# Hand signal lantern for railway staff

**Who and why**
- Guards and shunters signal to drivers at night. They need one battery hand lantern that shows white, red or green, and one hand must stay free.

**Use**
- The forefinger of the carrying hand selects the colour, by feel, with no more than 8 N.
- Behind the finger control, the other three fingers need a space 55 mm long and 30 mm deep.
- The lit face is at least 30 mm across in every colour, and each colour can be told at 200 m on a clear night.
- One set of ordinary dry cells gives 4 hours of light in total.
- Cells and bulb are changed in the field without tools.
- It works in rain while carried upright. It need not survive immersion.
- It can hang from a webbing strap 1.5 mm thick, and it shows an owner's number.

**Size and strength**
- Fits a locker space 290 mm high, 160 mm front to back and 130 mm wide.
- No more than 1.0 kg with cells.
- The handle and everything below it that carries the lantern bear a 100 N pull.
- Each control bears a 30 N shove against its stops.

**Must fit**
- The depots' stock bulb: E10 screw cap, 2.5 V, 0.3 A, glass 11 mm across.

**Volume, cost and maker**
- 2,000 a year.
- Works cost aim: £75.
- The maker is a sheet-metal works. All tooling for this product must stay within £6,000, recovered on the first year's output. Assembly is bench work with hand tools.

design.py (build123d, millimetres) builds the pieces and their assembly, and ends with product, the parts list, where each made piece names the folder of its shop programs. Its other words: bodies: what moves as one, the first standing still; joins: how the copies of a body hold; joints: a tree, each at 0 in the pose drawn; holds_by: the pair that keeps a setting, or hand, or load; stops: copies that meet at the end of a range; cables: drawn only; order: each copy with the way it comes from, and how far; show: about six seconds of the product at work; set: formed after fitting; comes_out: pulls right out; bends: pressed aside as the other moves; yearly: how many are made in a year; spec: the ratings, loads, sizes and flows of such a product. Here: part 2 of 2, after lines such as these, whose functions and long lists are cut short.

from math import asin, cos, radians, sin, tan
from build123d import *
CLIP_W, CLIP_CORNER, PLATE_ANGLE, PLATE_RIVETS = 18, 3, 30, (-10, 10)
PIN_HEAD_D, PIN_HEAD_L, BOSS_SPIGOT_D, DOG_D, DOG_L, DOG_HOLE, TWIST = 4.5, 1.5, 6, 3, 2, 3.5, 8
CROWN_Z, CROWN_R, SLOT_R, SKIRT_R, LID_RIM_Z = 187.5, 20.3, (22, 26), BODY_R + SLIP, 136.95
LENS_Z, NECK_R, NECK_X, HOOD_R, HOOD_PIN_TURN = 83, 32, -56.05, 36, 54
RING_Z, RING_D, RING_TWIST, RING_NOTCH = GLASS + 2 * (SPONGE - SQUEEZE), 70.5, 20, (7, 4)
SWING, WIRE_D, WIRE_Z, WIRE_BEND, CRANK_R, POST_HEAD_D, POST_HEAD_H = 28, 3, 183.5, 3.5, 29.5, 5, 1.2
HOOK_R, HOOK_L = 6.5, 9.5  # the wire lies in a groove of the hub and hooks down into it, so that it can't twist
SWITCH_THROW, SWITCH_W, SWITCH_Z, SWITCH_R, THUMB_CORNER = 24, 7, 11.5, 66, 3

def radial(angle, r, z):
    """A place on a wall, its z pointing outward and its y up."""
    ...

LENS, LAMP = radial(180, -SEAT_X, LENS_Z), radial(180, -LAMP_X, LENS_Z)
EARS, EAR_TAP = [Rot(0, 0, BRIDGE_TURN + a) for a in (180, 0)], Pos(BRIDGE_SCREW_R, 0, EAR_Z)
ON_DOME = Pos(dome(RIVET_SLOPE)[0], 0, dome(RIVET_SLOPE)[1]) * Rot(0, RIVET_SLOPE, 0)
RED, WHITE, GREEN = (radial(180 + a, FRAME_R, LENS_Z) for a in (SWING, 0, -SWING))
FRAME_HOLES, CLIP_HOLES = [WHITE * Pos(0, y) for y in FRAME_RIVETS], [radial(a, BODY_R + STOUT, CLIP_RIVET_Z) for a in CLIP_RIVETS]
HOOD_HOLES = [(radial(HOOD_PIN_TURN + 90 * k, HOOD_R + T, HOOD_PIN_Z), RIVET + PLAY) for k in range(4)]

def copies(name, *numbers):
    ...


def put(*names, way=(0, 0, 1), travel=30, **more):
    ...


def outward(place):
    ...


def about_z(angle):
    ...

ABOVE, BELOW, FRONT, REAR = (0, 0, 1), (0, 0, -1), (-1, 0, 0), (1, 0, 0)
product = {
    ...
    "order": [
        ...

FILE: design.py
        put("Reflector-1", way=FRONT), put("Socket-1", way=FRONT),
        put("Cell holder-1", way=REAR), put(*copies("Holder screw", 1, 2), way=REAR), put(*copies("Lock nut", 1, 2), path=[[-6, 0, 0], [0, 30, 0]]),
        put("Bulb-1", way=FRONT), put(*copies("Cell", 1, 2), way=REAR),

        {"group": "body", "steps": [
            put("Body-1"), put("Neck-1", way=FRONT), put("Hood-1", way=FRONT),
            *[put(f"Hood pin-{n}", way=outward(LENS * place), travel=6) for n, (place, _) in enumerate(HOOD_HOLES, 1)],
            put("Boss-2", "Clip-1", "Number plate-1", way=REAR),
            *[put(f"Rivet-{n}", way=outward(radial(a, 0, 0))) for n, a in enumerate(PLATE_RIVETS, 1)],
            *[put(f"Clip rivet-{n}", way=outward(place)) for n, place in enumerate(CLIP_HOLES, 1)],
            {"group": "lens", "steps": [put("Front glass-1"), put("Gasket-1", way=REAR), put("Gasket-2", way=FRONT)]}, put("@lens", way=FRONT),
            put("Retaining ring-1", way=FRONT, turn={"at": [0, 0, LENS_Z], "axis": list(FRONT), "angle": -RING_TWIST})]},
        put("@body", travel=90, turn=about_z(TWIST)), put("Thumbscrew-2", way=REAR),

        {"group": "lid", "steps": [
            put("Lid-1"), put("Crown plate-1", way=BELOW, travel=60), put("Boss-1", way=FRONT), put("Locating pin-1", way=FRONT, travel=10),
            # post and ears are riveted in the bare lid, before the handle goes on and the whole is plated
            put("Post-1", way=BELOW, travel=70), put(*copies("Ear", 1, 2), way=BELOW, travel=50),
            *[put(f"Dome rivet-{n}", way=outward(ear * ON_DOME)) for n, ear in enumerate(EARS, 1)],
            {"group": "handle", "steps": [put("Handle strap-1"), put("Grip-1", way=(0, 1, 0)), put("Handle edge-1", way=(0, -1, 0)), put("Handle edge-2", way=(0, 1, 0))]},
            put("@handle"),
            {"group": "lever", "steps": [put("Lever-1"), put("Finger tab-1")]},
            put("@lever", turn=about_z(SWING), path=[[r * v for v in outward(RED)] if r else [0, 0, 6] for r in (sum(SLOT_R) / 2 - HOOK_R, 0, 50)]),
            put("Hub-1", way=BELOW, travel=60),
            {"group": "carrier", "steps": [
                put("Carrier arm-1"), put("Filter frame-1", way=FRONT), put(*copies("Frame rivet", 1, 2), way=FRONT),
                put("Red glass-1", way=Plane(RED).x_dir), put("Green glass-1", way=-Plane(GREEN).x_dir)]},
            put("@carrier", way=BELOW, travel=50), put(*copies("Arm screw", 1, 2), way=BELOW, travel=50),
            {"group": "bridge", "steps": [put("Bridge-1"), put("Detent leaf-1"), put(*copies("Leaf rivet", 1, 2))]},
            put("@bridge", way=BELOW, travel=110), put(*copies("Bridge screw", 1, 2), way=BELOW, travel=50)]},
        put("@lid", travel=110, turn=about_z(TWIST)), put("Thumbscrew-1", way=FRONT),
    ],
    "show": [{"move": {"switch": SWITCH_THROW}, "seconds": 0.8}, {"light": True, "seconds": 0.8}, {"move": {"colour": -SWING}, "seconds": 1.2},
             {"move": {"colour": SWING}, "seconds": 2}, {"move": {"colour": 0}, "seconds": 1.2}],
    "spec": {"size": [None, None, 255], "grams": 900, "volts": 3, "watts": 0.9,
             "loads": [{"on": "Handle strap-1", "newtons": 100, "way": [0, 0, 1]}, {"joint": "colour", "newtons": 30}, {"joint": "switch", "newtons": 30}]},
}
